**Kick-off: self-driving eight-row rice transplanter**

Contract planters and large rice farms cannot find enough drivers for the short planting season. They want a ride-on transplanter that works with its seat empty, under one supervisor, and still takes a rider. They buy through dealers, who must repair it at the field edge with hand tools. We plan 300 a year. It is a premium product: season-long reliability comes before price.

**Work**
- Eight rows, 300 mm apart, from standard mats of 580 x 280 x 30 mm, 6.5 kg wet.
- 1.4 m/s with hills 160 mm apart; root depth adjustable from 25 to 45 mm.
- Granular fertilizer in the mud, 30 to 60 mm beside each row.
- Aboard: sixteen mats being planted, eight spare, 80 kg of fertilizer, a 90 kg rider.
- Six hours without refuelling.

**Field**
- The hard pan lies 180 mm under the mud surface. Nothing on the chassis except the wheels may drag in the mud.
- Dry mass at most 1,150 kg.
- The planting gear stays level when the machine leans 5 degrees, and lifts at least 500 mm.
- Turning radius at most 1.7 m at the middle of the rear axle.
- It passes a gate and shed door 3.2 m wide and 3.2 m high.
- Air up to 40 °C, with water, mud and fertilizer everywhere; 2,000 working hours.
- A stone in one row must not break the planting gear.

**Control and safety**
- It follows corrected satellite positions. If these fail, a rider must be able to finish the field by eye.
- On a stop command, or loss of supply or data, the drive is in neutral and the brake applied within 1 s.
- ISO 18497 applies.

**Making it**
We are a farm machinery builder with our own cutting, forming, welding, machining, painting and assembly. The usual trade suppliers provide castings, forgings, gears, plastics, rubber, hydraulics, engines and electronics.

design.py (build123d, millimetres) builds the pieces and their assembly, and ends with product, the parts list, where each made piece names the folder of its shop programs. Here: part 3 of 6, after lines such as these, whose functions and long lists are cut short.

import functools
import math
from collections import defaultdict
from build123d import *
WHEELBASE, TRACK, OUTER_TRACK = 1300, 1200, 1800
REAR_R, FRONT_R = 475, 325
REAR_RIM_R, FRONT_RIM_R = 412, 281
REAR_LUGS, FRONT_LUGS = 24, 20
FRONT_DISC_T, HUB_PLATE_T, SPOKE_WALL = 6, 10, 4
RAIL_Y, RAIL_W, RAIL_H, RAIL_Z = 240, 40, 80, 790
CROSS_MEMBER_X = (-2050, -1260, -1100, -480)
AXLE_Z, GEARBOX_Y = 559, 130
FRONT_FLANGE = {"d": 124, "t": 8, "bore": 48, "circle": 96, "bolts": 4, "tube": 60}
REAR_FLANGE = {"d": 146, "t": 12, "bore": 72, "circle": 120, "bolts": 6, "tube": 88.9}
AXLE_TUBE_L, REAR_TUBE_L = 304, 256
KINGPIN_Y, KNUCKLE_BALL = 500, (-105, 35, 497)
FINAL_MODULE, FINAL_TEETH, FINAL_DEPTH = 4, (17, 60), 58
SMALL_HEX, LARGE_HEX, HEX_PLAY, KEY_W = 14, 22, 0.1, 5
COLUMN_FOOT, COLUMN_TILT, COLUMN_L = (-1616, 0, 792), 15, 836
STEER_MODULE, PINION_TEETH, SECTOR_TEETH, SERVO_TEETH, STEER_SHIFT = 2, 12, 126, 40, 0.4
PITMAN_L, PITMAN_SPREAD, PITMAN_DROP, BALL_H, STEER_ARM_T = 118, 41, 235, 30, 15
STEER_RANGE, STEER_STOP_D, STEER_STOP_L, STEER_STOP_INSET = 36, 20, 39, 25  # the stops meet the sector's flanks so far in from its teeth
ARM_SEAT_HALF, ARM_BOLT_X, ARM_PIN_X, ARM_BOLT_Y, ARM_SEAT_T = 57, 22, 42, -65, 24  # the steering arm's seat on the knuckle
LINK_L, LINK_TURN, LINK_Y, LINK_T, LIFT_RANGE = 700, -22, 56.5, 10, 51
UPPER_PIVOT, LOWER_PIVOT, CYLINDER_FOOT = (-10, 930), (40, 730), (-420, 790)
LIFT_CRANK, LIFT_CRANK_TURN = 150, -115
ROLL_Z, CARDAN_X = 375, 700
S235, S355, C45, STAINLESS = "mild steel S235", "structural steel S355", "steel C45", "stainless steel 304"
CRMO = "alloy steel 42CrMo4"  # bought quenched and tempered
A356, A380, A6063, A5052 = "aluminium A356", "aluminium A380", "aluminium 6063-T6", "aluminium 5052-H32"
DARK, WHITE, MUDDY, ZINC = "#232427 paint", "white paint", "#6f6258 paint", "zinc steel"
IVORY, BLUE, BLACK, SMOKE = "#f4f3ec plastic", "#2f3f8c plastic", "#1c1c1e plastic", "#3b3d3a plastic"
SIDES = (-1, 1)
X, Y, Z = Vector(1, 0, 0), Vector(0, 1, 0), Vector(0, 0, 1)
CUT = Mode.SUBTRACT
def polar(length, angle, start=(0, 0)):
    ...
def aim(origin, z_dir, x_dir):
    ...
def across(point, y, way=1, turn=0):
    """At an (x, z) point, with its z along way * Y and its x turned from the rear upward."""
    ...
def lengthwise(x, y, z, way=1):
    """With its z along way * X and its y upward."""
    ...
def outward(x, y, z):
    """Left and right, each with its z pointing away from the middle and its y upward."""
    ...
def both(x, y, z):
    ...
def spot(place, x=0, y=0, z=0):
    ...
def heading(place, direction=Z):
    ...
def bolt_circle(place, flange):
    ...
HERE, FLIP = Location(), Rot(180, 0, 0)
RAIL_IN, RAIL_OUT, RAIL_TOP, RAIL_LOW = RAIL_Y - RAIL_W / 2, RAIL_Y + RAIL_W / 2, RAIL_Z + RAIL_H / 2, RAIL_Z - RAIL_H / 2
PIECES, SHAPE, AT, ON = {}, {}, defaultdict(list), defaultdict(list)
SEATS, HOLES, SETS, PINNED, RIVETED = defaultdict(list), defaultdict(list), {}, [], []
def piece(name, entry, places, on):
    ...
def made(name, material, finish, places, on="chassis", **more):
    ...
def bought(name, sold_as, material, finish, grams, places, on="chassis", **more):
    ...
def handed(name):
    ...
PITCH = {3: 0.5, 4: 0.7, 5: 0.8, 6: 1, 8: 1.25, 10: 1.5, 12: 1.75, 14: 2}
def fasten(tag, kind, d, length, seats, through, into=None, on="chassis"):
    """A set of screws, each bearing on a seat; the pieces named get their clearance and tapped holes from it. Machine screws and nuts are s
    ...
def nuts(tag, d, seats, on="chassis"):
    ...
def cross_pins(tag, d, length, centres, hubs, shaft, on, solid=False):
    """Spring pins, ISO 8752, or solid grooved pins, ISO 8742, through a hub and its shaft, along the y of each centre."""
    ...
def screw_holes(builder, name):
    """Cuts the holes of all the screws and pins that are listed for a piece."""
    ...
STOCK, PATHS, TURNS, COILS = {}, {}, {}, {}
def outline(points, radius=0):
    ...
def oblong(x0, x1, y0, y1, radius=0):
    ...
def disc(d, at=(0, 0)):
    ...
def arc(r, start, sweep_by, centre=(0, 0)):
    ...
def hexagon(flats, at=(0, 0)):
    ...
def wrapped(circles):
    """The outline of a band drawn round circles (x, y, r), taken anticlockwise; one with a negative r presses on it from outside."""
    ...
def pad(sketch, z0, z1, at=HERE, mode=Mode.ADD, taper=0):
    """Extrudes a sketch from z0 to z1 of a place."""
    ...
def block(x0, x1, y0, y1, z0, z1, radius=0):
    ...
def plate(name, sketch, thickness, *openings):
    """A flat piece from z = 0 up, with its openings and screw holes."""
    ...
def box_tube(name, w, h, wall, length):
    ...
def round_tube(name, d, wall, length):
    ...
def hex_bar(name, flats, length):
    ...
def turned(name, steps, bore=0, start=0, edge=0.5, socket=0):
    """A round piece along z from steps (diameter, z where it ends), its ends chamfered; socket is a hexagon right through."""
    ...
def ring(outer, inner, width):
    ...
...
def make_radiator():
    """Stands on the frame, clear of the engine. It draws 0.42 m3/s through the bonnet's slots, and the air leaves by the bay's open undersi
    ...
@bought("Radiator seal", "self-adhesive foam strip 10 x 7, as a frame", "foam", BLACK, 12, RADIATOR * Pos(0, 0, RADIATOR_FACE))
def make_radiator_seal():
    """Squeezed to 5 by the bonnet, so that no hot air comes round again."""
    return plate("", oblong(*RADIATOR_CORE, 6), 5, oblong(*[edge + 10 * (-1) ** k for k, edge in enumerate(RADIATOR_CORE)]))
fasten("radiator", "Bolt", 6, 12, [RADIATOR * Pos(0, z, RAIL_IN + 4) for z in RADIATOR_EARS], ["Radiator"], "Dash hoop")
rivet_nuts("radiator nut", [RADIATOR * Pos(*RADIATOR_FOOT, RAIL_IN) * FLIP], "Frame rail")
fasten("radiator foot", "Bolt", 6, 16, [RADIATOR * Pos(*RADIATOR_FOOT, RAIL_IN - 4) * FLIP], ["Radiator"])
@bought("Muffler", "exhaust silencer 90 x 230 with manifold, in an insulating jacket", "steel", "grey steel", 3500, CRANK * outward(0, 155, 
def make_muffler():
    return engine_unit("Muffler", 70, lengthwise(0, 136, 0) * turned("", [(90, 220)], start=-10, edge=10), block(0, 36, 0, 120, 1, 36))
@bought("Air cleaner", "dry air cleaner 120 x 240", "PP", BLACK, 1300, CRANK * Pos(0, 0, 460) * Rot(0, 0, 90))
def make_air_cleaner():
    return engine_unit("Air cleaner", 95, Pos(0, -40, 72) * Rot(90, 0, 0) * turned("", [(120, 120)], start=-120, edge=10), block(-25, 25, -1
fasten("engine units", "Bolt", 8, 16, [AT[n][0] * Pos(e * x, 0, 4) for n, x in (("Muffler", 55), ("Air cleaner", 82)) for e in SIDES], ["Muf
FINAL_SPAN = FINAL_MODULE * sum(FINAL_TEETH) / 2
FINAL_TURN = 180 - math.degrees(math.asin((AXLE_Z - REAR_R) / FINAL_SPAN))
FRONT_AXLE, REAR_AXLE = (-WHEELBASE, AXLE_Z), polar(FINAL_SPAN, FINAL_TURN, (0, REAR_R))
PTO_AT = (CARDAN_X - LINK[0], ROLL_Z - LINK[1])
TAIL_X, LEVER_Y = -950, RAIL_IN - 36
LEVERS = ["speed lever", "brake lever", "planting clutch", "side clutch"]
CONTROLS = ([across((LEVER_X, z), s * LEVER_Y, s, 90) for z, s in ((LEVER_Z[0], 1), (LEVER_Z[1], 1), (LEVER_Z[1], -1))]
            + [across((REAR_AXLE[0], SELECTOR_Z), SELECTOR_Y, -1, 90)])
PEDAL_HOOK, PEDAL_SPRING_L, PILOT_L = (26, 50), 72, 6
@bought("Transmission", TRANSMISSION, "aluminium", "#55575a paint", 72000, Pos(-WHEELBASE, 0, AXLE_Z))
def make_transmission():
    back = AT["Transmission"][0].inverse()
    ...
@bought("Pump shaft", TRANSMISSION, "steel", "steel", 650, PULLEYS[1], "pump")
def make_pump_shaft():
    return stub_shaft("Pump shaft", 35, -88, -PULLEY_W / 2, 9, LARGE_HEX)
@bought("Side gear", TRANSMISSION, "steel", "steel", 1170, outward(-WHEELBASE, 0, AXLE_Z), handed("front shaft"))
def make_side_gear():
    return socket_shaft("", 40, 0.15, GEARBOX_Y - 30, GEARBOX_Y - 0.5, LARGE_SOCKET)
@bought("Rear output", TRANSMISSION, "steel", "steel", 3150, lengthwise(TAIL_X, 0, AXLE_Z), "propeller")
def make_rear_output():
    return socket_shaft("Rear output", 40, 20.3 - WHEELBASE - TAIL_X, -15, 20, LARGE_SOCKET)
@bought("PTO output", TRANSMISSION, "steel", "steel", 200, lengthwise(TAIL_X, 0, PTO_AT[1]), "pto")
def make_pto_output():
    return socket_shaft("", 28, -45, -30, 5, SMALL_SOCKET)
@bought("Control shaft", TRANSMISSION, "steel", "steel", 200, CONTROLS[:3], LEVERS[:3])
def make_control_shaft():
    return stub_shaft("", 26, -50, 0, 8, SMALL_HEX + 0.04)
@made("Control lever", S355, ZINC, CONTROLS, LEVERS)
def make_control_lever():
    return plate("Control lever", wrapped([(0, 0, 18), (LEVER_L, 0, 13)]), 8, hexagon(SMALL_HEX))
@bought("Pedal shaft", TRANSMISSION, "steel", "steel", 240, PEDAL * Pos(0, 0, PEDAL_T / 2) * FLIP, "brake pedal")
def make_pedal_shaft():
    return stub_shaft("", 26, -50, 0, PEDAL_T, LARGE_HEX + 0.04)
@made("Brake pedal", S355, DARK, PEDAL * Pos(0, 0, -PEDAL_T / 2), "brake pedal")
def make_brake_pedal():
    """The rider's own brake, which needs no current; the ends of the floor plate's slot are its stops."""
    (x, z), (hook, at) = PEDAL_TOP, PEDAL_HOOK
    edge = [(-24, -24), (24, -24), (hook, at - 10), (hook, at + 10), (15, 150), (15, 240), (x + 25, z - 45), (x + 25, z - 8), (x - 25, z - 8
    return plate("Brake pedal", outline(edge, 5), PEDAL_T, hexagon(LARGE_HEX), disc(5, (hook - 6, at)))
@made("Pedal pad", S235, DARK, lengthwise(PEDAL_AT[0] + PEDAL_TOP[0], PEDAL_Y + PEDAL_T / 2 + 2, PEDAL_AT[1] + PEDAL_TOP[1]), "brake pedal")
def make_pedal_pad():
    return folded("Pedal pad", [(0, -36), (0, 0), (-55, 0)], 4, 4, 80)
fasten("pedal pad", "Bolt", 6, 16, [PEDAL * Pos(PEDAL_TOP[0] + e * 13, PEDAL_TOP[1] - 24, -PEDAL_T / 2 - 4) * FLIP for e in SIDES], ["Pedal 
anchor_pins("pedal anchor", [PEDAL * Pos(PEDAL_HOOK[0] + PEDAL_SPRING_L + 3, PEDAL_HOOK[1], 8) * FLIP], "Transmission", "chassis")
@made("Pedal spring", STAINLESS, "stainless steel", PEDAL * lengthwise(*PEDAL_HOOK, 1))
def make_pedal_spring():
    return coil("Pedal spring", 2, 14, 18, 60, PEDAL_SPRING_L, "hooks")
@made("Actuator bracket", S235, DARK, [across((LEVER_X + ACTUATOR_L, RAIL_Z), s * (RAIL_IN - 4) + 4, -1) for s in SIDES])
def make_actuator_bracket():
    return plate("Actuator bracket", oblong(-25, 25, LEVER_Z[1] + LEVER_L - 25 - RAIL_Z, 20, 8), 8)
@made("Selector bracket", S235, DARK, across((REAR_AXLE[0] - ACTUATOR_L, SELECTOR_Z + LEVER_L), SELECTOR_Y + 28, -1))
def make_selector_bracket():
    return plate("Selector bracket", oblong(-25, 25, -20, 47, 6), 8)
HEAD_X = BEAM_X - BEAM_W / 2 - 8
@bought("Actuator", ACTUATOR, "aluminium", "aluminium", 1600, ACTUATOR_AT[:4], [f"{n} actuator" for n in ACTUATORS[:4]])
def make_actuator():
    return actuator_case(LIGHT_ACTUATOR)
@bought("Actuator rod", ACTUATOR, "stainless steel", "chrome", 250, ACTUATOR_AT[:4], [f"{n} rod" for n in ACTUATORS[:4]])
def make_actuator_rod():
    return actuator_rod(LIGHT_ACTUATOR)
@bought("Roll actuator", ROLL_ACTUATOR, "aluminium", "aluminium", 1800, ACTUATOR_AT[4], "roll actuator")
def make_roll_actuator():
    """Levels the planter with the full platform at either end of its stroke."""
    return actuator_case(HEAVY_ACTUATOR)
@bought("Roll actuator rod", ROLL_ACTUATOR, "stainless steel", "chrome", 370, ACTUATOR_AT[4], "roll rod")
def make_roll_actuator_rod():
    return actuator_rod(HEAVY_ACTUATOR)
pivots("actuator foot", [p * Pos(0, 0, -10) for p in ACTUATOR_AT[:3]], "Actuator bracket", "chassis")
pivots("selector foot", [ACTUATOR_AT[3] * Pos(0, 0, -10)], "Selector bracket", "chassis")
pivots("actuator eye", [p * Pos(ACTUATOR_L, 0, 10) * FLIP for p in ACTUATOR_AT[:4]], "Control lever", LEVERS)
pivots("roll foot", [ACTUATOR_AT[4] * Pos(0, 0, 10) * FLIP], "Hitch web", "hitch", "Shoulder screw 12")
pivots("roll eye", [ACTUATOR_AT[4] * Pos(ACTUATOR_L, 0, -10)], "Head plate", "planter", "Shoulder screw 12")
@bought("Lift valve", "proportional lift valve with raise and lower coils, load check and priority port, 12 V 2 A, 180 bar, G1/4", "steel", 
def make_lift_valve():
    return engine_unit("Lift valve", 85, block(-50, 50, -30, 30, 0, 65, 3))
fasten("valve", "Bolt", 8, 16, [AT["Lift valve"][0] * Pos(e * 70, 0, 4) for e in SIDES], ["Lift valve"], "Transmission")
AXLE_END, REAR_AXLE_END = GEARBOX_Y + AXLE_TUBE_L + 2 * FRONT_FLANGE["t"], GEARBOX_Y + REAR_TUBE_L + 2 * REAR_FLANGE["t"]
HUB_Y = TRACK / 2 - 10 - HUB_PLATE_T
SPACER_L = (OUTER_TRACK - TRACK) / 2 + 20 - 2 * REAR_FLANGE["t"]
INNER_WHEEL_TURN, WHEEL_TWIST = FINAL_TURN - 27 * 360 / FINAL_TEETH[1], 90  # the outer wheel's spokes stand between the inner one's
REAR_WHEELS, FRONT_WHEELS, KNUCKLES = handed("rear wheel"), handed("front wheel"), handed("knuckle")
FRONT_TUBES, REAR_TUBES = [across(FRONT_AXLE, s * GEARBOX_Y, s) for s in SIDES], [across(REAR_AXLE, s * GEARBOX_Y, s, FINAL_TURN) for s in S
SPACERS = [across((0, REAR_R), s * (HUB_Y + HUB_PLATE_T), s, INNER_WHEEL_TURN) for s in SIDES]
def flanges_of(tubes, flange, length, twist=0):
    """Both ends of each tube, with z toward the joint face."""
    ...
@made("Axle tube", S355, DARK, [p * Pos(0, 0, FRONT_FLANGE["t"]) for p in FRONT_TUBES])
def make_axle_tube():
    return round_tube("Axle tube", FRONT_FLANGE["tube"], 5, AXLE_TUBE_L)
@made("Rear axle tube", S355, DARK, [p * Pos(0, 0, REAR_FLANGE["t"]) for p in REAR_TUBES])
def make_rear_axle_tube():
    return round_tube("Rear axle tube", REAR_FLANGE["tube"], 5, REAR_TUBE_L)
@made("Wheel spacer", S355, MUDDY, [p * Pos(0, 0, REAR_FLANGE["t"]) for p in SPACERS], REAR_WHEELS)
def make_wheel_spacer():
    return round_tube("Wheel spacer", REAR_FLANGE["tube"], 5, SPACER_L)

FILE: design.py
@made("Axle flange", S355, DARK, flanges_of(FRONT_TUBES, FRONT_FLANGE, AXLE_TUBE_L))
def make_axle_flange():
    return plate("Axle flange", disc(FRONT_FLANGE["d"]), FRONT_FLANGE["t"], disc(FRONT_FLANGE["bore"]))


@made("Rear flange", S355, DARK, flanges_of(REAR_TUBES, REAR_FLANGE, REAR_TUBE_L) + flanges_of(SPACERS, REAR_FLANGE, SPACER_L, WHEEL_TWIST), ["chassis"] * 2 + REAR_WHEELS)
def make_rear_flange():
    return plate("Rear flange", disc(REAR_FLANGE["d"]), REAR_FLANGE["t"], disc(REAR_FLANGE["bore"]))


# Each axle is bolted up on its pilots first, and then under the frame, where the play of its bolts takes up the welding.
AXLE_PAD_T, AXLE_SEAT_T, HANGER_T = 15, 10, 12
AXLE_PADS = [p for x, _ in (FRONT_AXLE, REAR_AXLE) for p in both(x, RAIL_Y, RAIL_LOW - AXLE_PAD_T)]


@made("Axle pad", S355, DARK, AXLE_PADS)
def make_axle_pad():
    return plate("Axle pad", oblong(-90, 90, -RAIL_W / 2, RAIL_W / 2, 4), AXLE_PAD_T)


@made("Axle seat", S355, DARK, [p * Pos(0, 0, -AXLE_SEAT_T) for p in AXLE_PADS])
def make_axle_seat():
    return plate("Axle seat", oblong(-90, 90, -RAIL_W / 2, RAIL_W / 2, 4), AXLE_SEAT_T)


def hanger(name, flange):
    top, r = RAIL_LOW - AXLE_PAD_T - AXLE_SEAT_T - AXLE_Z, flange["tube"] / 2 + 13
    return plate(name, outline([(-r, -r / 2), (-r / 2, -r), (r / 2, -r), (r, -r / 2), (56, top), (-56, top)], 4), HANGER_T, disc(flange["tube"] + 0.3))


@made("Axle hanger", S355, DARK, outward(FRONT_AXLE[0], RAIL_Y - HANGER_T / 2, AXLE_Z))
def make_axle_hanger():
    return hanger("Axle hanger", FRONT_FLANGE)


@made("Rear hanger", S355, DARK, outward(REAR_AXLE[0], RAIL_Y - HANGER_T / 2, AXLE_Z))
def make_rear_hanger():
    return hanger("Rear hanger", REAR_FLANGE)


fasten("axle seat", "Bolt", 12, 22, [p * Pos(e * 72, 0) * FLIP for p in AT["Axle seat"] for e in SIDES], ["Axle seat"], "Axle pad")
for k, end in enumerate(("inner", "outer")):
    fasten(f"front {end}", "Bolt", 10, 25, [b for p in AT["Axle flange"][k::2] for b in bolt_circle(p * FLIP, FRONT_FLANGE)], ["Axle flange"], ["Transmission", "Kingpin case"])
    fasten(f"rear {end}", "Bolt", 12, 35, [b for p in AT["Rear flange"][k:4:2] for b in bolt_circle(p * FLIP, REAR_FLANGE)], ["Rear flange"], ["Rear gearbox", "Final drive case"])


@made("Half shaft", CRMO, "steel", [p * Pos(0, 0, -29.5) for p in FRONT_TUBES + REAR_TUBES], handed("front shaft") + handed("rear shaft"))
def make_half_shaft():
    return hex_bar("Half shaft", LARGE_HEX, 416)


KINGPIN = "steering bevel gearbox 2.42:1 for a driven wheel, sealed against mud, 500 N m"
KINGPINS = [Pos(-WHEELBASE, s * KINGPIN_Y, 0) * Rot(0, 0, 90 - 90 * s) for s in SIDES]
ARM_SEAT_Z = KNUCKLE_BALL[2] - BALL_H - STEER_ARM_T


@bought("Kingpin case", KINGPIN, "cast iron", DARK, 6500, [p * Pos(0, 0, AXLE_Z) for p in KINGPINS])
def make_kingpin_case():
    face = outward(0, AXLE_END - KINGPIN_Y, 0)[1]
    with BuildPart() as part:
        add(turned("", [(72, -45), (92, 50)], start=-79, edge=6))
        pad(disc(FRONT_FLANGE["d"]), 0, 20, face)
        add(face * turned("", [(FRONT_FLANGE["bore"] - 0.1, 0), (76, 50)], start=-PILOT_L))
        pad(disc(34.2), -PILOT_L, 80, face, CUT)
        pad(disc(20.2), -79, 0, mode=CUT)
        screw_holes(part, "Kingpin case")
    return part.part


@bought("Kingpin input", KINGPIN, "steel", "steel", 340, outward(-WHEELBASE, AXLE_END, AXLE_Z), handed("front shaft"))
def make_kingpin_input():
    return socket_shaft("", 34, 80, 67, 0.5, LARGE_SOCKET)


@bought("Kingpin shaft", KINGPIN, "steel", "steel", 480, [p * Pos(0, 0, FRONT_R) for p in KINGPINS], handed("kingpin shaft"))
def make_kingpin_shaft():
    return turned("", [(20, AXLE_Z - FRONT_R - 17.3)], start=20.3)


@bought("Knuckle", KINGPIN, "cast iron", DARK, 9000, [p * Pos(0, 0, FRONT_R) for p in KINGPINS], KNUCKLES)
def make_knuckle():
    axle = outward(0, 0, 0)[1]
    with BuildPart() as part:
        add(axle * turned("", [(190, 50), (80, 85.5)], start=-45, edge=12))
        pad(disc(76), 0, AXLE_Z - FRONT_R - 79.1)
        add(block(-ARM_SEAT_HALF, ARM_SEAT_HALF, -85, -20, ARM_SEAT_Z - FRONT_R - ARM_SEAT_T, ARM_SEAT_Z - FRONT_R))
        pad(disc(40.2), -30, 86, axle, CUT)
        pad(disc(20.2), 0, 200, mode=CUT)
        screw_holes(part, "Knuckle")
    return part.part


@bought("Front hub", KINGPIN, "steel", "grey steel", 3200, outward(-WHEELBASE, KINGPIN_Y, FRONT_R), FRONT_WHEELS)
def make_front_hub():
    face = TRACK / 2 - KINGPIN_Y - FRONT_DISC_T / 2
    return turned("Front hub", [(40, 86), (FRONT_FLANGE["d"], face), (41.8, face + PILOT_L)], start=-30)


REAR_GEARBOX = "bevel T gearbox 3:1 with two spring-engaged wet side clutches, their selector shaft and a speed pickup, 700 N m"
PINION_COLLAR = (52, 70, 82)  # between its thrust bearings


@bought("Rear gearbox", REAR_GEARBOX, "cast iron", DARK, 19000, across(REAR_AXLE, 0, -1))
def make_rear_gearbox():
    nose, selector = lengthwise(0, 0, 0, -1), AT["Rear gearbox"][0].inverse() * CONTROLS[3]
    d, pilot = REAR_FLANGE["d"], REAR_FLANGE["bore"] - 0.1
    with BuildPart() as part:
        add(turned("", [(pilot, -GEARBOX_Y), (d, -60), (134, 60), (d, GEARBOX_Y), (pilot, GEARBOX_Y + PILOT_L)], 40.2, -GEARBOX_Y - PILOT_L))
        pad(wrapped([(0, 0, 22), (-45, 0, 28)]), -60, -2, selector)
        pad(disc(26.2), -50, 0, selector, CUT)
        pad(disc(84), 40, 110, nose)
        pad(disc(40.2), 0, 110, nose, CUT)
        pad(disc(PINION_COLLAR[0] + 0.2), PINION_COLLAR[1] - 0.05, PINION_COLLAR[2] + 0.05, nose, CUT)
        screw_holes(part, "Rear gearbox")
    return part.part


@bought("Selector shaft", REAR_GEARBOX, "steel", "steel", 200, CONTROLS[3], LEVERS[3])
def make_selector_shaft():
    """Frees the left wheels when turned one way and the right ones the other; the controller frees the inner side beyond a third of the lock."""
    return stub_shaft("", 26, -50, 0, 8, SMALL_HEX + 0.04)


@bought("Clutch hub", REAR_GEARBOX, "steel", "steel", 1170, [across(REAR_AXLE, 0, s, FINAL_TURN) for s in SIDES], handed("rear shaft"))
def make_clutch_hub():
    return socket_shaft("", 40, 0.15, GEARBOX_Y - 30, GEARBOX_Y - 0.5, LARGE_SOCKET)


@bought("Rear pinion", REAR_GEARBOX, "steel", "steel", 900, lengthwise(REAR_AXLE[0], 0, AXLE_Z, -1), "propeller")
def make_rear_pinion():
    with BuildPart() as part:
        add(socket_shaft("Rear pinion", 40, 20.3, 95, 130, LARGE_SOCKET))
        pad(disc(PINION_COLLAR[0]), *PINION_COLLAR[1:])
    return part.part


COUPLINGS = [lengthwise(TAIL_X + 20, 0, AXLE_Z), AT["Rear pinion"][0] * Pos(0, 0, 130)]


@bought("Shaft coupling", "sealed crowned-tooth shaft coupling, 22 hex stub and socket, 1.5 degrees, 500 N m", "steel", ZINC, 1100, COUPLINGS, "propeller")
def make_shaft_coupling():
    with BuildPart() as part:
        add(turned("", [(68, 40), (40, 75)], edge=2))
        pad(hexagon(LARGE_HEX), -33, 0)
        pad(hexagon(LARGE_SOCKET), 40, 75, mode=CUT)
        screw_holes(part, "Shaft coupling")
    return part.part


@made("Propeller shaft", CRMO, ZINC, COUPLINGS[0] * Pos(0, 0, 43), "propeller")
def make_propeller_shaft():
    """Pinned in its front coupling, it slides in the rear one."""
    return hex_bar("Propeller shaft", LARGE_HEX, round(COUPLINGS[1].position.X - COUPLINGS[0].position.X - 2 * 43))


cross_pins("coupling pin", 6, 40, [p * Pos(0, 0, -10) for p in COUPLINGS], ["Rear output", "Rear pinion"], "Shaft coupling", "propeller")
cross_pins("propeller pin", 6, 40, [COUPLINGS[0] * Pos(0, 0, 53)], ["Shaft coupling"], "Propeller shaft", "propeller")


FINAL_Y = REAR_AXLE_END + FINAL_DEPTH
FINAL, WHEEL_SHAFTS = ([across((0, REAR_R), s * FINAL_Y, s, turn) for s in SIDES] for turn in (FINAL_TURN, INNER_WHEEL_TURN))
FINAL_EARS = [(*polar(150, a), a) for a in (-150, -68, 68, 150)] + [(*polar(94, a, (FINAL_SPAN, 0)), a) for a in (-62, 62)]
DOWEL_EARS, DOWEL_D = [(*polar(150, a), a) for a in (-108, 108)], 10
FINAL_SEAT, PINION_BEARING, WHEEL_BEARING = 30, (35, 62, 14), (55, 90, 18)  # the bearings' inner faces, from the split; their bore, outside and width
MUD_SEAL_D, MUD_SEAL_W, GEAR_HEX, HUB_HEX, HUB_L, HUB_PILOT_L = 72, 8, 56, 46, 80, 29


def final_drive_half(name, wheel_depth, pinion_boss, pinion_depth):
    bosses = [(0, 0, 112, FINAL_SEAT + 1, 84, 45), (FINAL_SPAN, 0, pinion_boss, FINAL_SEAT + 1, 56, 41)]
    bores = [(x, 0, d, FINAL_SEAT + width) for x, (_, d, width) in ((0, WHEEL_BEARING), (FINAL_SPAN, PINION_BEARING))] + [(0, 0, MUD_SEAL_D, wheel_depth), (FINAL_SPAN, 0, 52, pinion_depth)]
    return case_half(name, bores, circles=[(0, 0, 140), (FINAL_SPAN, 0, 84)], depth=FINAL_DEPTH, wall=7, ears=FINAL_EARS + DOWEL_EARS, ear=(11, 12), bosses=bosses, stock=2.5)


@made("Final drive case", A356, DARK, FINAL)
def make_final_drive_case():
    return final_drive_half("Final drive case", 50, 144, FINAL_DEPTH)


@made("Final drive cover", A356, DARK, [p * FLIP for p in FINAL])
def make_final_drive_cover():
    return final_drive_half("Final drive cover", FINAL_DEPTH, 82, 49)


# This and all other gear and chain cases are packed with grease and shut on liquid gasket.
fasten("final drive", "Bolt", 8, 25, [p * Pos(x, y, 12) for p in FINAL for x, y, _ in FINAL_EARS], ["Final drive cover"], "Final drive case")


@piece("Dowel", {"bought": "ISO2338 10x24"}, [p * Pos(x, y, -12) for p in FINAL for x, y, _ in DOWEL_EARS], "chassis")
def make_dowel():
    return turned("", [(DOWEL_D, 24)])


for half_name in ("Final drive case", "Final drive cover"):
    SEATS[half_name] += [(p * Pos(0, 0, 24), DOWEL_D, 24, False) for p in AT["Dowel"]]


@made("Pilot ring", S355, "steel", [p * Pos(FINAL_SPAN, 0, -FINAL_DEPTH) for p in FINAL])
def make_pilot_ring():
    return turned("Pilot ring", [(REAR_FLANGE["bore"] - 0.1, 0), (52.06, 10)], 40, -8)


# Each pair of bearings leaves its shaft 0.2 of end float.
AXLE_BEARING, HUB_BEARING = "cylindrical roller bearing NJ 1007, 35 x 62 x 14", "cylindrical roller bearing NJ 1011, 55 x 90 x 18"
AXLE_BEARINGS, HUB_BEARINGS = ([p * Pos(x, 0, z) for p in FINAL for z in (-FINAL_SEAT - size[2], FINAL_SEAT)] for x, size in ((FINAL_SPAN, PINION_BEARING), (0, WHEEL_BEARING)))


@bought("Axle bearing", AXLE_BEARING, "steel", "steel", 105, AXLE_BEARINGS)
def make_axle_bearing():
    return outer_ring(PINION_BEARING[1] + 0.04, 44, PINION_BEARING[2], 0.2)


@bought("Axle bearing ring", AXLE_BEARING, "steel", "steel", 50, AXLE_BEARINGS, handed("rear shaft"))
def make_axle_bearing_ring():
    return inner_ring(44, PINION_BEARING[2], PINION_BEARING[0])


@bought("Wheel bearing", HUB_BEARING, "steel", "steel", 270, HUB_BEARINGS)
def make_wheel_bearing():
    return outer_ring(WHEEL_BEARING[1] + 0.04, 70, WHEEL_BEARING[2], 0.2)


@bought("Wheel bearing ring", HUB_BEARING, "steel", "steel", 130, HUB_BEARINGS, REAR_WHEELS)
def make_wheel_bearing_ring():
    return inner_ring(70, WHEEL_BEARING[2], WHEEL_BEARING[0])


@bought("Mud seal", "three-lip shaft seal 55 x 72 x 8", "rubber NBR", "black rubber", 28, [p * Pos(0, 0, FINAL_DEPTH - MUD_SEAL_W) for p in FINAL])
def make_mud_seal():
    return ring(MUD_SEAL_D + 0.2, 54.95, MUD_SEAL_W)  # as fitted, its lips stretched onto the shaft


@made("Final pinion", CRMO, "steel", [p * Pos(FINAL_SPAN, 0) for p in FINAL], handed("rear shaft"))
def make_final_pinion():
    end = FINAL_SEAT + PINION_BEARING[2]
    with BuildPart() as part:
        add(turned("Final pinion", [(35.03, -FINAL_SEAT), (43, FINAL_SEAT), (35.03, end)], start=-end))
        pad(toothed(FINAL_MODULE, FINAL_TEETH[0], backlash=0.4), -15, 15)
        pad(hexagon(LARGE_SOCKET), -end, end, mode=CUT)
    return part.part


@made("Final wheel", CRMO, "steel", WHEEL_SHAFTS, REAR_WHEELS)
def make_final_wheel():
    with BuildPart() as part:
        pad(toothed(FINAL_MODULE, FINAL_TEETH[1], backlash=0.4), -14, 14)
        pad(hexagon(GEAR_HEX), -14, 14, mode=CUT)
    return part.part


@made("Gear spacer", S355, "steel", [p * Pos(0, 0, -FINAL_SEAT) for p in FINAL], REAR_WHEELS)
def make_gear_spacer():
    return round_tube("Gear spacer", 70, 2.5, FINAL_SEAT - 14)


SHAFT_END = HUB_Y + HUB_PILOT_L - 1 - FINAL_Y
WHEEL_FLATS = [(GEAR_HEX + 0.04, -FINAL_SEAT, 14), (HUB_HEX + 0.04, SHAFT_END + 1 - HUB_L, SHAFT_END)]  # across flats, from, to


@made("Wheel shaft", CRMO, "steel", WHEEL_SHAFTS, REAR_WHEELS)
def make_wheel_shaft():
    seat = FINAL_SEAT + WHEEL_BEARING[2]
    with BuildPart() as part:
        add(turned("Wheel shaft", [(55.03, -FINAL_SEAT), (68, FINAL_SEAT), (55.03, seat), (54.95, SHAFT_END)], start=-seat))
        for flats, start, end in WHEEL_FLATS:
            pad(disc(80) - hexagon(flats), start, end, mode=CUT)
    return part.part


@made("Rear hub", C45, MUDDY, [across((0, REAR_R), s * HUB_Y, s, INNER_WHEEL_TURN) for s in SIDES], REAR_WHEELS)
def make_rear_hub():
    """Drawn tight onto the shaft's hexagon and against its shoulder by the end bolt."""
    return turned("Rear hub", [(80, -16), (REAR_FLANGE["d"], 0), (REAR_FLANGE["bore"] - 0.1, HUB_PILOT_L)], start=HUB_PILOT_L - HUB_L, edge=1, socket=HUB_HEX)


@made("Hub washer", S355, ZINC, [p * Pos(0, 0, HUB_PILOT_L) for p in AT["Rear hub"]], REAR_WHEELS)
def make_hub_washer():
    return plate("Hub washer", disc(68), 10)


fasten("hub bolt", "Bolt", 14, 40, [p * Pos(0, 0, 10) for p in AT["Hub washer"]], ["Hub washer"], "Wheel shaft", REAR_WHEELS)


# ---------------------------------------------------------------- wheels: welded steel, with the rubber moulded on

REAR_WHEEL_AT = [p for s in SIDES for p in (across((0, REAR_R), s * TRACK / 2, -s, INNER_WHEEL_TURN), across((0, REAR_R), s * OUTER_TRACK / 2, s, INNER_WHEEL_TURN + WHEEL_TWIST))]
SPOKE_FROM, RIM_W = 76, 25
SPOKES = [Rot(0, 0, 120 * k) * lengthwise(SPOKE_FROM, 0, 0) for k in range(3)]


def hoop(name, radius, w, h, wall):
    """A box tube rolled to a ring; without a wall, the room that it takes."""
    if wall:
        PATHS[name] = {"radius": radius, "section": {"type": "box", "w": w, "h": h, "wall": wall, "r": 3}}
    with BuildPart() as part:
        with BuildSketch(Plane.XZ):
            with Locations((radius, 0)):
                RectangleRounded(w, h, 3)
                if wall:
                    RectangleRounded(w - 2 * wall, h - 2 * wall, 3 - wall, mode=CUT)
        revolve()
    return part.part


@made("Rear rim", S355, MUDDY, REAR_WHEEL_AT, REAR_WHEELS)
def make_rear_rim():
    return hoop("Rear rim", REAR_RIM_R, RIM_W, RIM_W, 2)


@made("Spoke", S355, MUDDY, [p * q for p in REAR_WHEEL_AT for q in SPOKES], REAR_WHEELS)
def make_spoke():
    return box_tube("Spoke", 40, 20, SPOKE_WALL, REAR_RIM_R - RIM_W / 2 - SPOKE_FROM - 0.5)


@made("Hub plate", S355, MUDDY, [p * Pos(0, 0, 10) for p in REAR_WHEEL_AT], REAR_WHEELS)
def make_hub_plate():
    return plate("Hub plate", outline([polar(r, 120 * k + a) for k in range(3) for r, a in ((165, -14), (165, 14), (112, 60))], 20), HUB_PLATE_T, disc(REAR_FLANGE["bore"] + 0.2))


def rear_tyre_body():
    """The tyre's outside: a narrow crown with paddle lugs across it."""
    with BuildPart() as part:
        with BuildSketch(Plane.XZ):
            add(outline([(388, -12), (402, -21), (428, -21), (460, -7), (460, 7), (428, 21), (402, 21), (388, 12)]))
        revolve()
        with BuildPart(mode=Mode.PRIVATE) as lug:
            pad(outline([(412, -16), (420, -42), (462, -42), (REAR_R, -14), (REAR_R, 14), (462, 42), (420, 42), (412, 16)]), -8, 8, Rot(90, 0, 0))
        with PolarLocations(0, REAR_LUGS):
            add(lug.part)
    return part.part


def rear_wheel_room():
    with BuildPart() as part:
        add(hoop("", REAR_RIM_R, RIM_W, RIM_W, 0))
        for spoke in SPOKES:
            pad(oblong(-20, 20, -10, 10, SPOKE_WALL + 1), 0, REAR_RIM_R - SPOKE_FROM, spoke)
    return part.part


@made("Rear tyre", "rubber NR", "#5d524b rubber", REAR_WHEEL_AT, REAR_WHEELS)
def make_rear_tyre():
    with BuildPart() as part:
        add(rear_tyre_body())
        add(rear_wheel_room(), mode=CUT)
    return part.part


fasten("inner wheel", "Bolt", 12, 35, [b for p in AT["Rear flange"][4::2] for b in bolt_circle(p * FLIP, REAR_FLANGE)], ["Rear flange", "Hub plate"], "Rear hub", REAR_WHEELS)
OUTER_NUTS = [b for p in AT["Rear flange"][5::2] for b in bolt_circle(p * FLIP, REAR_FLANGE)]
fasten("outer wheel", "Bolt", 12, 35, [b * Pos(0, 0, -REAR_FLANGE["t"] - HUB_PLATE_T) * FLIP for b in OUTER_NUTS], ["Rear flange", "Hub plate"], on=REAR_WHEELS)
nuts("outer wheel nuts", 12, OUTER_NUTS, REAR_WHEELS)
FRONT_WHEEL_AT = outward(-WHEELBASE, TRACK / 2, FRONT_R)
FRONT_RIM = (30, 60)


@made("Front rim", S235, DARK, FRONT_WHEEL_AT, FRONT_WHEELS)
def make_front_rim():
    return hoop("Front rim", FRONT_RIM_R, *FRONT_RIM, 2)


@made("Front disc", S355, "#3a3632 paint", [p * Pos(0, 0, -FRONT_DISC_T / 2) for p in FRONT_WHEEL_AT], FRONT_WHEELS)
def make_front_disc():
    slots = [wrapped([(*polar(150, 120 * k + 15), 14), (*polar(150, 120 * k + 65), 14)]) for k in range(3)]
    return plate("Front disc", disc(2 * FRONT_RIM_R - FRONT_RIM[0]), FRONT_DISC_T, disc(42), *slots)


def front_tyre_body():
    with BuildPart() as part:
        with BuildSketch(Plane.XZ):
            add(outline([(244, -32), (252, -40), (292, -40), (311, -20), (311, 20), (292, 40), (252, 40), (244, 32)]))
        revolve()
        with BuildPart(mode=Mode.PRIVATE) as lug:
            pad(outline([(288, -38), (312, -38), (FRONT_R, -14), (FRONT_R, 14), (312, 38), (288, 38)]), -11, 11, Rot(90, 0, 0))
        with PolarLocations(0, FRONT_LUGS):
            add(lug.part)
    return part.part


def front_wheel_room():
    with BuildPart() as part:
        add(hoop("", FRONT_RIM_R, *FRONT_RIM, 0))
        pad(disc(2 * FRONT_RIM_R), -FRONT_DISC_T / 2, FRONT_DISC_T / 2)
    return part.part


@made("Front tyre", "rubber NR", "#35312e rubber", FRONT_WHEEL_AT, FRONT_WHEELS)
def make_front_tyre():
    with BuildPart() as part:
        add(front_tyre_body())
        add(front_wheel_room(), mode=CUT)
    return part.part


fasten("front wheel", "Bolt", 10, 16, [b for p in FRONT_WHEEL_AT for b in bolt_circle(p * Pos(0, 0, FRONT_DISC_T / 2), FRONT_FLANGE)], ["Front disc"], "Front hub", FRONT_WHEELS)


# ---------------------------------------------------------------- steering: servo, 1:1 pair, booster, 10.5:1 sector and tie rods

SECTOR_SPAN, SERVO_SPAN = STEER_MODULE * (PINION_TEETH + SECTOR_TEETH) / 2, STEER_MODULE * SERVO_TEETH
SECTOR, SERVO = COLUMN * Pos(SECTOR_SPAN, 0), COLUMN * Pos(0, SERVO_SPAN)
STEER_DEPTH, STEER_HEX, PITMAN_TUBE_END = 56, 12, -140
MAGNET_Z = STEER_DEPTH - 5
STEER_EARS = [(*polar(149, a, (SECTOR_SPAN, 0)), a) for a in (-80, 0, 80)] + [(*polar(63, 130), 130), (*polar(63, -125, (0, -SERVO_SPAN)), -125)]


@made("Steering plate", S235, DARK, COLUMN * Pos(0, 0, -8))
def make_steering_plate():
    half = [(-66, RAIL_IN), (20, RAIL_IN), (60, 168), (230, 168), (302, 50)]
    return plate("Steering plate", outline(half + [(x, -y) for x, y in half[::-1]], 4), 8, disc(14), disc(44, (SECTOR_SPAN, 0)))


@made("Pitman tube", S355, DARK, SECTOR)
def make_pitman_tube():
    return turned("Pitman tube", [(44, 2.7)], 32, PITMAN_TUBE_END)


@bought("Pilot bush", "sintered bronze bush 10 x 14 x 8", "sintered bronze", "bronze", 4, COLUMN * Pos(0, 0, -8))
def make_pilot_bush():
    return ring(14.03, 10, 8)


@made("Sector shaft", CRMO, "steel", SECTOR, "steering")
def make_sector_shaft():
    return turned("Sector shaft", [(24.95, 3), (25, 30), (16, MAGNET_Z)], start=PITMAN_TUBE_END - 36)  # the sector is welded on from above


@bought("Sensor magnet", "diametric neodymium magnet 10 x 3", "steel", "chrome", 1.8, SECTOR * Pos(0, 0, MAGNET_Z), "steering")
def make_sensor_magnet():
    return turned("", [(10, 3)], edge=0.2)


SECTOR_TIP, SECTOR_HALF, SECTOR_T = STEER_MODULE * (SECTOR_TEETH / 2 + 1 - STEER_SHIFT), 31 * 180 / SECTOR_TEETH, 20


def sector_flank(s):
    return Edge.make_line(polar(SECTOR_TIP, s * SECTOR_HALF), polar(26, s * 120))


def sector_blank():
    """Thirty-one teeth wide, round a hub."""
    return Face(Wire([arc(SECTOR_TIP, -SECTOR_HALF, 2 * SECTOR_HALF), arc(26, 120, 120), *map(sector_flank, SIDES)]))


@made("Sector", CRMO, "steel", SECTOR * Pos(0, 0, 3) * Rot(0, 0, 180), "steering")
def make_sector():
    with BuildPart() as part:
        add(plate("Sector", toothed(STEER_MODULE, SECTOR_TEETH, -STEER_SHIFT), SECTOR_T, disc(25)))
        pad(sector_blank(), 0, SECTOR_T, mode=Mode.INTERSECT)
    return part.part


def stop_place(s):
    """Against one flank of the sector at full lock, and level with its top."""
    flank = sector_flank(s)
    centre = flank @ 0 + (flank % 0) * STEER_STOP_INSET + (flank % 0).cross(Z) * (s * STEER_STOP_D / 2)
    return AT["Sector"][0] * Rot(0, 0, s * STEER_RANGE) * Pos(centre.X, centre.Y, SECTOR_T - STEER_STOP_L)


@made("Steering stop", S355, DARK, [stop_place(s) for s in SIDES])
def make_steering_stop():
    """Takes the booster's torque at full lock, before a tie rod meets its kingpin case. It passes through the plate and is welded from below"""
    return round_tube("Steering stop", STEER_STOP_D, 0, STEER_STOP_L)


SEATS["Steering plate"] += [(p * Pos(0, 0, STEER_STOP_L), STEER_STOP_D, STEER_STOP_L, False) for p in AT["Steering stop"]]


@made("Pitman hub", S355, ZINC, SECTOR, "steering")
def make_pitman_hub():
    return turned("Pitman hub", [(40, PITMAN_TUBE_END - 0.3)], 25, STEER_ARM_T / 2 - PITMAN_DROP)


@made("Pitman arm", S355, ZINC, SECTOR * Pos(0, 0, -PITMAN_DROP - STEER_ARM_T / 2), "steering")
def make_pitman_arm():
    return plate("Pitman arm", wrapped([(0, 0, 27), *[(PITMAN_L, s * PITMAN_SPREAD, 20) for s in SIDES]]), STEER_ARM_T)


cross_pins("pitman pin", 10, 40, [SECTOR * Pos(0, 0, PITMAN_TUBE_END - 18)], ["Pitman hub"], "Sector shaft", "steering")


@made("Steering case", A356, "aluminium", COLUMN * FLIP)
def make_steering_case():
    bosses = [(0, y, 104, STEER_DEPTH - 12, 0, 0) for y in (0, -SERVO_SPAN)] + [(SECTOR_SPAN, 0, 66, STEER_DEPTH - 12, 0, 0)]
    bores = [(0, y, 22, STEER_DEPTH) for y in (0, -SERVO_SPAN)] + [(SECTOR_SPAN, 0, 22, STEER_DEPTH)]
    return case_half("Steering case", bores, circles=[(0, 0, 55), (0, -SERVO_SPAN, 55), (SECTOR_SPAN, 0, 140)], depth=STEER_DEPTH, wall=6, ears=STEER_EARS, ear=(9, 8), bosses=bosses, stock=2.5)


fasten("steering case", "Cap screw", 6, 16, [COLUMN * Pos(x, -y, 8) for x, y, _ in STEER_EARS], ["Steering case"], "Steering plate")
PINION = COLUMN * Rot(0, 0, 180 / PINION_TEETH)


@made("Steering pinion", CRMO, "steel", PINION * Pos(0, 0, 0.5), "column")
def make_steering_pinion():
    return plate("Steering pinion", toothed(STEER_MODULE, PINION_TEETH, STEER_SHIFT), 25, hexagon(STEER_HEX))


SERVO_SHAFT = SERVO * Rot(0, 0, 180 / SERVO_TEETH - 180 / PINION_TEETH)


@made("Servo gear", C45, "steel", [p * Pos(0, 0, 25.5) for p in (PINION, SERVO_SHAFT)], ["column", "servo"])
def make_servo_gear():
    return plate("Servo gear", toothed(STEER_MODULE, SERVO_TEETH), 16, hexagon(STEER_HEX))


BOOSTER = "hydraulic steering booster (torque generator), relief set to 40 N m, G1/4"
SERVO_UNIT = "servo motor 12 V 400 W with encoder, CAN driver and 30:1 planetary reducer"


def flanged_unit(name, *solids):
    with BuildPart() as part:
        pad(wrapped([(-41, 0, 7), (41, 0, 7)]), 0, 6)
        add(solids)
        pad(disc(21.9), -4, 0)
        pad(disc(18.2), -4, 40, mode=CUT)
        screw_holes(part, name)
    return part.part


@bought("Booster", BOOSTER, "cast iron", DARK, 3200, COLUMN * Pos(0, 0, STEER_DEPTH))
def make_booster():
    return flanged_unit("Booster", turned("", [(68, 40)], 18.2), turned("", [(68, 120)], 24.2, 39), block(-24, 24, -46, -20, 60, 100, 3))


@bought("Booster spool", BOOSTER, "steel", "steel", 500, PINION, "column")
def make_booster_spool():
    with BuildPart() as part:
        pad(disc(9.95), -8, 0.5)
        pad(hexagon(STEER_HEX + 0.04), 0.5, 41.5)
        pad(disc(18), 41.5, STEER_DEPTH + 41)
        add(socket_shaft("", 24, STEER_DEPTH + 40.2, 150, 196, SMALL_SOCKET))
        screw_holes(part, "Booster spool")
    return part.part


@bought("Steering servo", SERVO_UNIT, "aluminium", BLACK, 2600, SERVO * Pos(0, 0, STEER_DEPTH))
def make_steering_servo():
    return flanged_unit("Steering servo", turned("", [(62, 80)]), block(-30, 30, -30, 30, 76, 225, 5))


@bought("Servo shaft", SERVO_UNIT, "steel", "steel", 125, SERVO_SHAFT, "servo")
def make_servo_shaft():
    return stub_shaft("", 18, STEER_DEPTH + 40, 41.5, 25.5, STEER_HEX + 0.04)


fasten("steering units", "Cap screw", 6, 16, [p * Pos(e * 41, 0, STEER_DEPTH + 6) for p in (COLUMN, SERVO) for e in SIDES], ["Booster", "Steering servo"], "Steering case")
COLUMN_TOP = COLUMN_L - 72


@made("Column shaft", C45, ZINC, PINION * Pos(0, 0, 150), "column")
def make_column_shaft():
    return hex_bar("Column shaft", SMALL_HEX, COLUMN_L - 180)


@made("Column tube", S235, DARK, COLUMN * Pos(0, 0, DASH_ON_COLUMN))
def make_column_tube():
    STOCK["Column tube"] = {"type": "tube", "d": 30, "wall": 2.8}
    with BuildPart() as part:
        pad(disc(30), -10, COLUMN_TOP - DASH_ON_COLUMN)
        pad(disc(24.4), -10, COLUMN_TOP, mode=CUT)
        split(bisect_by=Plane(Rot(0, -COLUMN_TILT, 0)))
    return part.part


@bought("Steering wheel", "three-spoke steering wheel 400, 14 hex hub", "PP", BLACK, 1600, PINION * Pos(0, 0, COLUMN_L), "column")
def make_steering_wheel():
    with BuildPart() as part:
        with BuildSketch(Plane.XZ):
            add(oblong(171, 200, -15, 15, 12))
        revolve()
        add(turned("", [(28, -42), (95, -8)], start=-68, edge=4))
        for a in (-115, -15, 85):
            pad(oblong(-22, 22, -6, 6), 30, 186, Rot(0, 0, a) * aim((0, 0, -30), (185, 0, 30), Y))
        pad(hexagon(SMALL_SOCKET), -68, -30, mode=CUT)
        screw_holes(part, "Steering wheel")
    return part.part


cross_pins("wheel pin", 5, 28, [PINION * Pos(0, 0, COLUMN_L - 54)], ["Steering wheel"], "Column shaft", "column")
cross_pins("spool pin", 5, 24, [PINION * Pos(0, 0, STEER_DEPTH + 130)], ["Booster spool"], "Column shaft", "column")
STEERING_ARMS = [Pos(-WHEELBASE, s * KINGPIN_Y, ARM_SEAT_Z + STEER_ARM_T / 2) * Rot(90 - 90 * s, 0, 0) * Pos(0, 0, -STEER_ARM_T / 2) for s in SIDES]


@made("Steering arm", S355, DARK, STEERING_ARMS, KNUCKLES)
def make_steering_arm():
    x, y, _ = KNUCKLE_BALL
    return plate("Steering arm", outline([(ARM_SEAT_HALF, -85), (ARM_SEAT_HALF, -44), (-44, -44), (x + 22, y + 19), (x - 24, y + 19), (-90, -85)], 12), STEER_ARM_T)


fasten("steering arm", "Bolt", 10, 40, [p * Pos(e * ARM_BOLT_X, ARM_BOLT_Y, ARM_SEAT_Z - ARM_SEAT_T) * FLIP for p in KINGPINS for e in SIDES], ["Knuckle"], "Steering arm", KNUCKLES)
# The bolts clamp each arm, and two pins carry its torque.
cross_pins("steering arm pin", 10, 40, [p * Pos(e * ARM_PIN_X, ARM_BOLT_Y, ARM_SEAT_Z + (STEER_ARM_T - ARM_SEAT_T) / 2) * Rot(-90, 0, 0) for p in KINGPINS for e in SIDES],
           ["Knuckle"], "Steering arm", KNUCKLES)
TIE_RODS = handed("tie rod")
STUDS = [p for s in SIDES for p in (SECTOR * Pos(PITMAN_L, -s * PITMAN_SPREAD, -PITMAN_DROP) * Rot(90 - 90 * s, 0, 0) * Pos(0, 0, STEER_ARM_T / 2),
                                    Pos(KNUCKLE_BALL[0] - WHEELBASE, s * (KINGPIN_Y + KNUCKLE_BALL[1]), ARM_SEAT_Z + STEER_ARM_T))]
BALLS = [spot(p, z=BALL_H) for p in STUDS]
SOCKETS = []
for k, stud in enumerate(STUDS):
    along = (BALLS[k ^ 1] - BALLS[k]).normalized()
    SOCKETS.append(aim(BALLS[k], heading(stud) - along * heading(stud).dot(along), along))
for arm_name in ("Pitman arm", "Steering arm"):
    SEATS[arm_name] += [(p, 16, STEER_ARM_T, False) for p in STUDS]
BALL_JOINT, TIE_ROD_L = "tie-rod end, ball joint with 25 ball, 16 shank with M14 end, M14 socket", 526
nuts("stud nuts", 14, [p * Pos(0, 0, -STEER_ARM_T) * FLIP for p in STUDS], ["steering", KNUCKLES[0], "steering", KNUCKLES[1]])


@bought("Ball stud", BALL_JOINT, "steel", ZINC, 140, STUDS, ["steering", KNUCKLES[0], "steering", KNUCKLES[1]],
        threads=[{"male": True, "d": 14, "pitch": PITCH[14], "from": [0, 0, 3 - STEER_ARM_T], "to": [0, 0, -STEER_ARM_T - 14]}])
def make_ball_stud():
    with BuildPart() as part:
        add(turned("", [(14, 3 - STEER_ARM_T), (15.96, BALL_H)], start=-STEER_ARM_T - 14))
        pad(hexagon(24), 0, 6)
        with Locations((0, 0, BALL_H)):
            Sphere(12.5)
    return part.part


@bought("Ball socket", BALL_JOINT, "steel", ZINC, 160, SOCKETS, TIE_RODS, threads=[{"male": False, "d": 14, "pitch": 2, "from": [50, 0, 0], "to": [19, 0, 0]}])
def make_ball_socket():
    with BuildPart() as part:
        pad(disc(34), -4.5, 16)
        pad(disc(20), 14.5, 50, lengthwise(0, 0, 0))
        Sphere(12.6, mode=CUT)
        pad(disc(14), 19, 50, lengthwise(0, 0, 0), CUT)
    return part.part


@made("Tie rod", S355, ZINC, [SOCKETS[k] * lengthwise(((BALLS[k + 1] - BALLS[k]).length - TIE_ROD_L) / 2, 0, 0) for k in (0, 2)], TIE_RODS)
def make_tie_rod():
    return turned("Tie rod", [(14, TIE_ROD_L)])


nuts("lock nuts", 14, [p * lengthwise(50, 0, 0) for p in SOCKETS], TIE_RODS)


# ---------------------------------------------------------------- parallel lift, hitch and jointed shaft

TOWER_Y, HITCH_Y = LINK_Y + LINK_T / 2 + 0.5, LINK_Y - LINK_T / 2 - 0.5
UPPER_HITCH, LOWER_HITCH = polar(LINK_L, LINK_TURN, UPPER_PIVOT), polar(LINK_L, LINK_TURN, LOWER_PIVOT)
CRANK_PIN = polar(LIFT_CRANK, LIFT_CRANK_TURN, UPPER_PIVOT)
LIFT_PIN_D, LINK_R, PIN_PLAY = 20, 22, 0.5


def side_plates(point, y, thickness, turn=0):
    """Two like plates with their middles at -y and y."""
    return [across(point, s * y + thickness / 2, -1, turn) for s in SIDES]


def less(point, origin):
    return point[0] - origin[0], point[1] - origin[1]


@made("Tower plate", S355, DARK, side_plates(UPPER_PIVOT, TOWER_Y + 4, 8))
def make_tower_plate():
    front = CROSS_MEMBER_X[3] + RAIL_W / 2
    edge = [(front, RAIL_LOW + 4), (front, RAIL_TOP - 4), (-380, RAIL_TOP - 4), (-150, 850), (-45, 965), (25, 965), (110, 830), (110, 760), (70, 695), (0, 680), (0, 612), (-45, 612), (-45, 700), (-100, RAIL_LOW + 4)]
    with BuildSketch() as window:
        SlotArc(Edge.make_circle(LIFT_CRANK, start_angle=LIFT_CRANK_TURN, end_angle=LIFT_CRANK_TURN + LIFT_RANGE), 38)
    pins = [disc(LIFT_PIN_D, less(p, UPPER_PIVOT)) for p in (UPPER_PIVOT, LOWER_PIVOT, CYLINDER_FOOT)]
    return plate("Tower plate", outline([less(p, UPPER_PIVOT) for p in edge], 4), 8, window.sketch, *pins)


@made("Tower brace", S235, DARK, outward(-135, TOWER_Y + 8, RAIL_Z))
def make_tower_brace():
    return box_tube("Tower brace", RAIL_W, RAIL_H, 3, RAIL_IN - TOWER_Y - 8)


PTO_PLATE_X, HEX_BUSH_HOLE = -32, 24.3


@made("Shaft plate", S235, DARK, lengthwise(PTO_PLATE_X, 0, PTO_AT[1]))
def make_shaft_plate():
    return plate("Shaft plate", oblong(-TOWER_Y, TOWER_Y, -25, 40), 6, disc(HEX_BUSH_HOLE))


@made("Upper link", S355, DARK, side_plates(UPPER_PIVOT, LINK_Y, LINK_T, LINK_TURN), "lift")
def make_upper_link():
    crank = polar(LIFT_CRANK, LIFT_CRANK_TURN - LINK_TURN)
    with BuildSketch() as blank:
        add(wrapped([(0, 0, 48), (LINK_L, 0, LINK_R)]))
        add(wrapped([(0, 0, 47), (*crank, LINK_R)]))
    return plate("Upper link", blank.sketch, LINK_T, *[disc(26, p) for p in ((0, 0), (LINK_L, 0))], disc(LIFT_PIN_D, crank))


@made("Lower link", S355, DARK, side_plates(LOWER_PIVOT, LINK_Y, LINK_T, LINK_TURN), "lower link")
def make_lower_link():
    return plate("Lower link", wrapped([(0, 0, LINK_R), (LINK_L, 0, LINK_R)]), LINK_T, disc(26), disc(26, (LINK_L, 0)))


@made("Link tube", S235, DARK, [across(polar(r, LINK_TURN, p), LINK_T / 2 - LINK_Y) for p in (UPPER_PIVOT, LOWER_PIVOT) for r in (170, 560)], ["lift", "lower link"])
def make_link_tube():
    return round_tube("Link tube", 32, 3, 2 * LINK_Y - LINK_T)


@bought("Link bush", "sintered bronze bush 20 x 26 x 10", "sintered bronze", "bronze", 15,
        [q for p in (UPPER_PIVOT, UPPER_HITCH, LOWER_PIVOT, LOWER_HITCH) for q in side_plates(p, LINK_Y, LINK_T)], ["lift", "lower link"])
def make_link_bush():
    return ring(26.03, LIFT_PIN_D, LINK_T)


def clevis_pin(half):
    d = LIFT_PIN_D - 0.06
    return turned("", [(28, -half), (d, half + PIN_PLAY), (19, half + PIN_PLAY + 1.3), (d, half + 5)], start=-half - 4)


@bought("Tower pin", "hardened clevis pin 20 x 145, grooved for a clip", "steel", ZINC, 370, [across(p, 0) for p in (UPPER_PIVOT, LOWER_PIVOT, CYLINDER_FOOT)])
def make_tower_pin():
    return clevis_pin(TOWER_Y + 8)

@bought("Link pin", "hardened clevis pin 20 x 128, grooved for a clip", "steel", ZINC, 330, [across(p, 0) for p in (UPPER_HITCH, LOWER_HITCH, CRANK_PIN)], ["hitch", "hitch", "lift"])
def make_link_pin():
    return clevis_pin(LINK_Y + LINK_T / 2)

@bought("Pin clip", "shaft circlip DIN 471 20 x 1.2, groove 19 x 1.3", "spring steel", "blackened steel", 1.3, [p * Pos(0, 0, TOWER_Y + 8 + PIN_PLAY) * Rot(0, 0, 90) for p in AT["Tower pin"]]
        + [p * Pos(0, 0, LINK_Y + LINK_T / 2 + PIN_PLAY) * Rot(0, 0, 90) for p in AT["Link pin"]], ["chassis"] * 3 + ON["Link pin"], flexible=True)
def make_pin_clip():
    return make_circlip(19, 1.2, 2.6, 4, 2, 4, 3.6)


CYLINDER = "hydraulic cylinder 40/25 x 150, cross-tube ends for 20 mm pins, 180 bar"
CYLINDER_L, CYLINDER_TURN = math.dist(CYLINDER_FOOT, CRANK_PIN), math.degrees(math.atan2(*less(CRANK_PIN, CYLINDER_FOOT)[::-1]))


@bought("Lift cylinder", CYLINDER, "steel", DARK, 2900, across(CYLINDER_FOOT, 0, -1, CYLINDER_TURN), "cylinder")
def make_lift_cylinder():
    with BuildPart() as part:
        pad(disc(36), 0.3 - TOWER_Y, TOWER_Y - 0.3)
        pad(disc(50), 12, 300, lengthwise(0, 0, 0))
        pad(disc(25.1), 60, 300, lengthwise(0, 0, 0), CUT)
        pad(disc(LIFT_PIN_D + 0.05), -TOWER_Y, TOWER_Y, mode=CUT)
    return part.part


@bought("Lift rod", CYLINDER, "steel", "chrome", 1500, list(AT["Lift cylinder"]), "piston")
def make_lift_rod():
    with BuildPart() as part:
        pad(disc(25), 70, CYLINDER_L - 12, lengthwise(0, 0, 0))
        pad(disc(36, (CYLINDER_L, 0)), -HITCH_Y, HITCH_Y)
        pad(disc(LIFT_PIN_D + 0.05, (CYLINDER_L, 0)), -HITCH_Y, HITCH_Y, mode=CUT)
    return part.part


ROLL_AXIS = lengthwise(HEAD_X, 0, ROLL_Z, -1)
ROLL_BOSS = (7, 82)  # its ends, ahead of the head plate


@made("Hitch plate", S355, DARK, side_plates(LOWER_HITCH, HITCH_Y - 3, 6), "hitch")
def make_hitch_plate():
    edge = [(606, 690), (662, 702), (HEAD_X - 20, 468), (HEAD_X - 20, 335), (772, 335), (760, 425), (660, 440)]
    return plate("Hitch plate", outline([less(p, LOWER_HITCH) for p in edge], 8), 6, disc(LIFT_PIN_D), disc(LIFT_PIN_D, less(UPPER_HITCH, LOWER_HITCH)))


@made("Hitch web", S355, DARK, [ROLL_AXIS * Pos(0, 0, z) for z in (20, 66)], "hitch")
def make_hitch_web():
    return plate("Hitch web", oblong(6 - HITCH_Y, HITCH_Y - 6, -44, 138), 8, disc(64))


@made("Roll boss", S355, DARK, ROLL_AXIS, "hitch")
def make_roll_boss():
    return turned("Roll boss", [(64, ROLL_BOSS[1])], 50, ROLL_BOSS[0])


@bought("Roll bush", "sintered bronze bush 40 x 50 x 25", "sintered bronze", "bronze", 120, [ROLL_AXIS * Pos(0, 0, z) for z in (ROLL_BOSS[0], ROLL_BOSS[1] - 25)], "hitch")
def make_roll_bush():
    return ring(50.04, 40, 25)


@made("PTO line shaft", CRMO, ZINC, lengthwise(TAIL_X - 30, 0, PTO_AT[1]), "pto")
def make_pto_line_shaft():
    return hex_bar("PTO line shaft", SMALL_HEX, round(PTO_AT[0] - TAIL_X - 0.5))


CARDAN = "double universal-joint shaft, 700 between crosses, 14 hex hubs, 150 N m"
YOKES = [lengthwise(PTO_AT[0], 0, PTO_AT[1], -1), lengthwise(CARDAN_X, 0, ROLL_Z)]
CARDAN_AT = across(PTO_AT, 0, -1, LINK_TURN)


def yoke():
    """A fork whose pin lies along x, with its hub toward +z."""
    with BuildPart() as part:
        for s in SIDES:
            pad(wrapped([(0, 0, 9), (0, 22, 9)]), s * 17, s * 24, lengthwise(0, 0, 0))
        pad(disc(52), 26, 32)
        pad(disc(10.05), -24, 24, lengthwise(0, 0, 0), CUT)
    return part.part


@bought("Cardan yoke", CARDAN, "steel", DARK, 300, YOKES, ["pto", "planter input"])
def make_cardan_yoke():
    with BuildPart() as part:
        add(yoke())
        pad(disc(28), 30, 58)
        pad(hexagon(SMALL_SOCKET), 30, 58, mode=CUT)
        screw_holes(part, "Cardan yoke")
    return part.part


@bought("Cardan cross", CARDAN, "steel", "steel", 80, [CARDAN_AT * Pos(x, 0) for x in (0, LINK_L)], ["front cross", "rear cross"])
def make_cardan_cross():
    with BuildPart() as part:
        Box(16, 16, 16)
        for turn in (HERE, Rot(90, 0, 0)):
            for s in SIDES:
                pad(disc(13), s * 8, s * 16.9, turn)
                pad(disc(10), s * 16.9, s * 24, turn)
    return part.part


@bought("Cardan tube", CARDAN, "steel", DARK, 1500, CARDAN_AT * lengthwise(0, 0, 0), "cardan")
def make_cardan_tube():
    with BuildPart() as part:
        add([yoke(), Pos(0, 0, LINK_L) * FLIP * yoke()])
        pad(disc(28), 30, LINK_L - 30)
    return part.part


cross_pins("yoke pin", 5, 28, [YOKES[0] * Pos(0, 0, 46)], ["Cardan yoke"], "PTO line shaft", "pto")


# ---------------------------------------------------------------- planter frame and drive

def span_of(chain):
    return (chain["links"] - chain["teeth"]) * chain["pitch"] / 2


def radius_of(chain):
    return chain["pitch"] / 2 / math.sin(math.pi / chain["teeth"])


def depth_of(chain):
    """Of half its case: out to the bearing's seat, the bearing, and the wall."""
    return chain["seat"] + CHAIN_BEARING_W + chain["wall"]


CHAIN_BEARING_W = 12
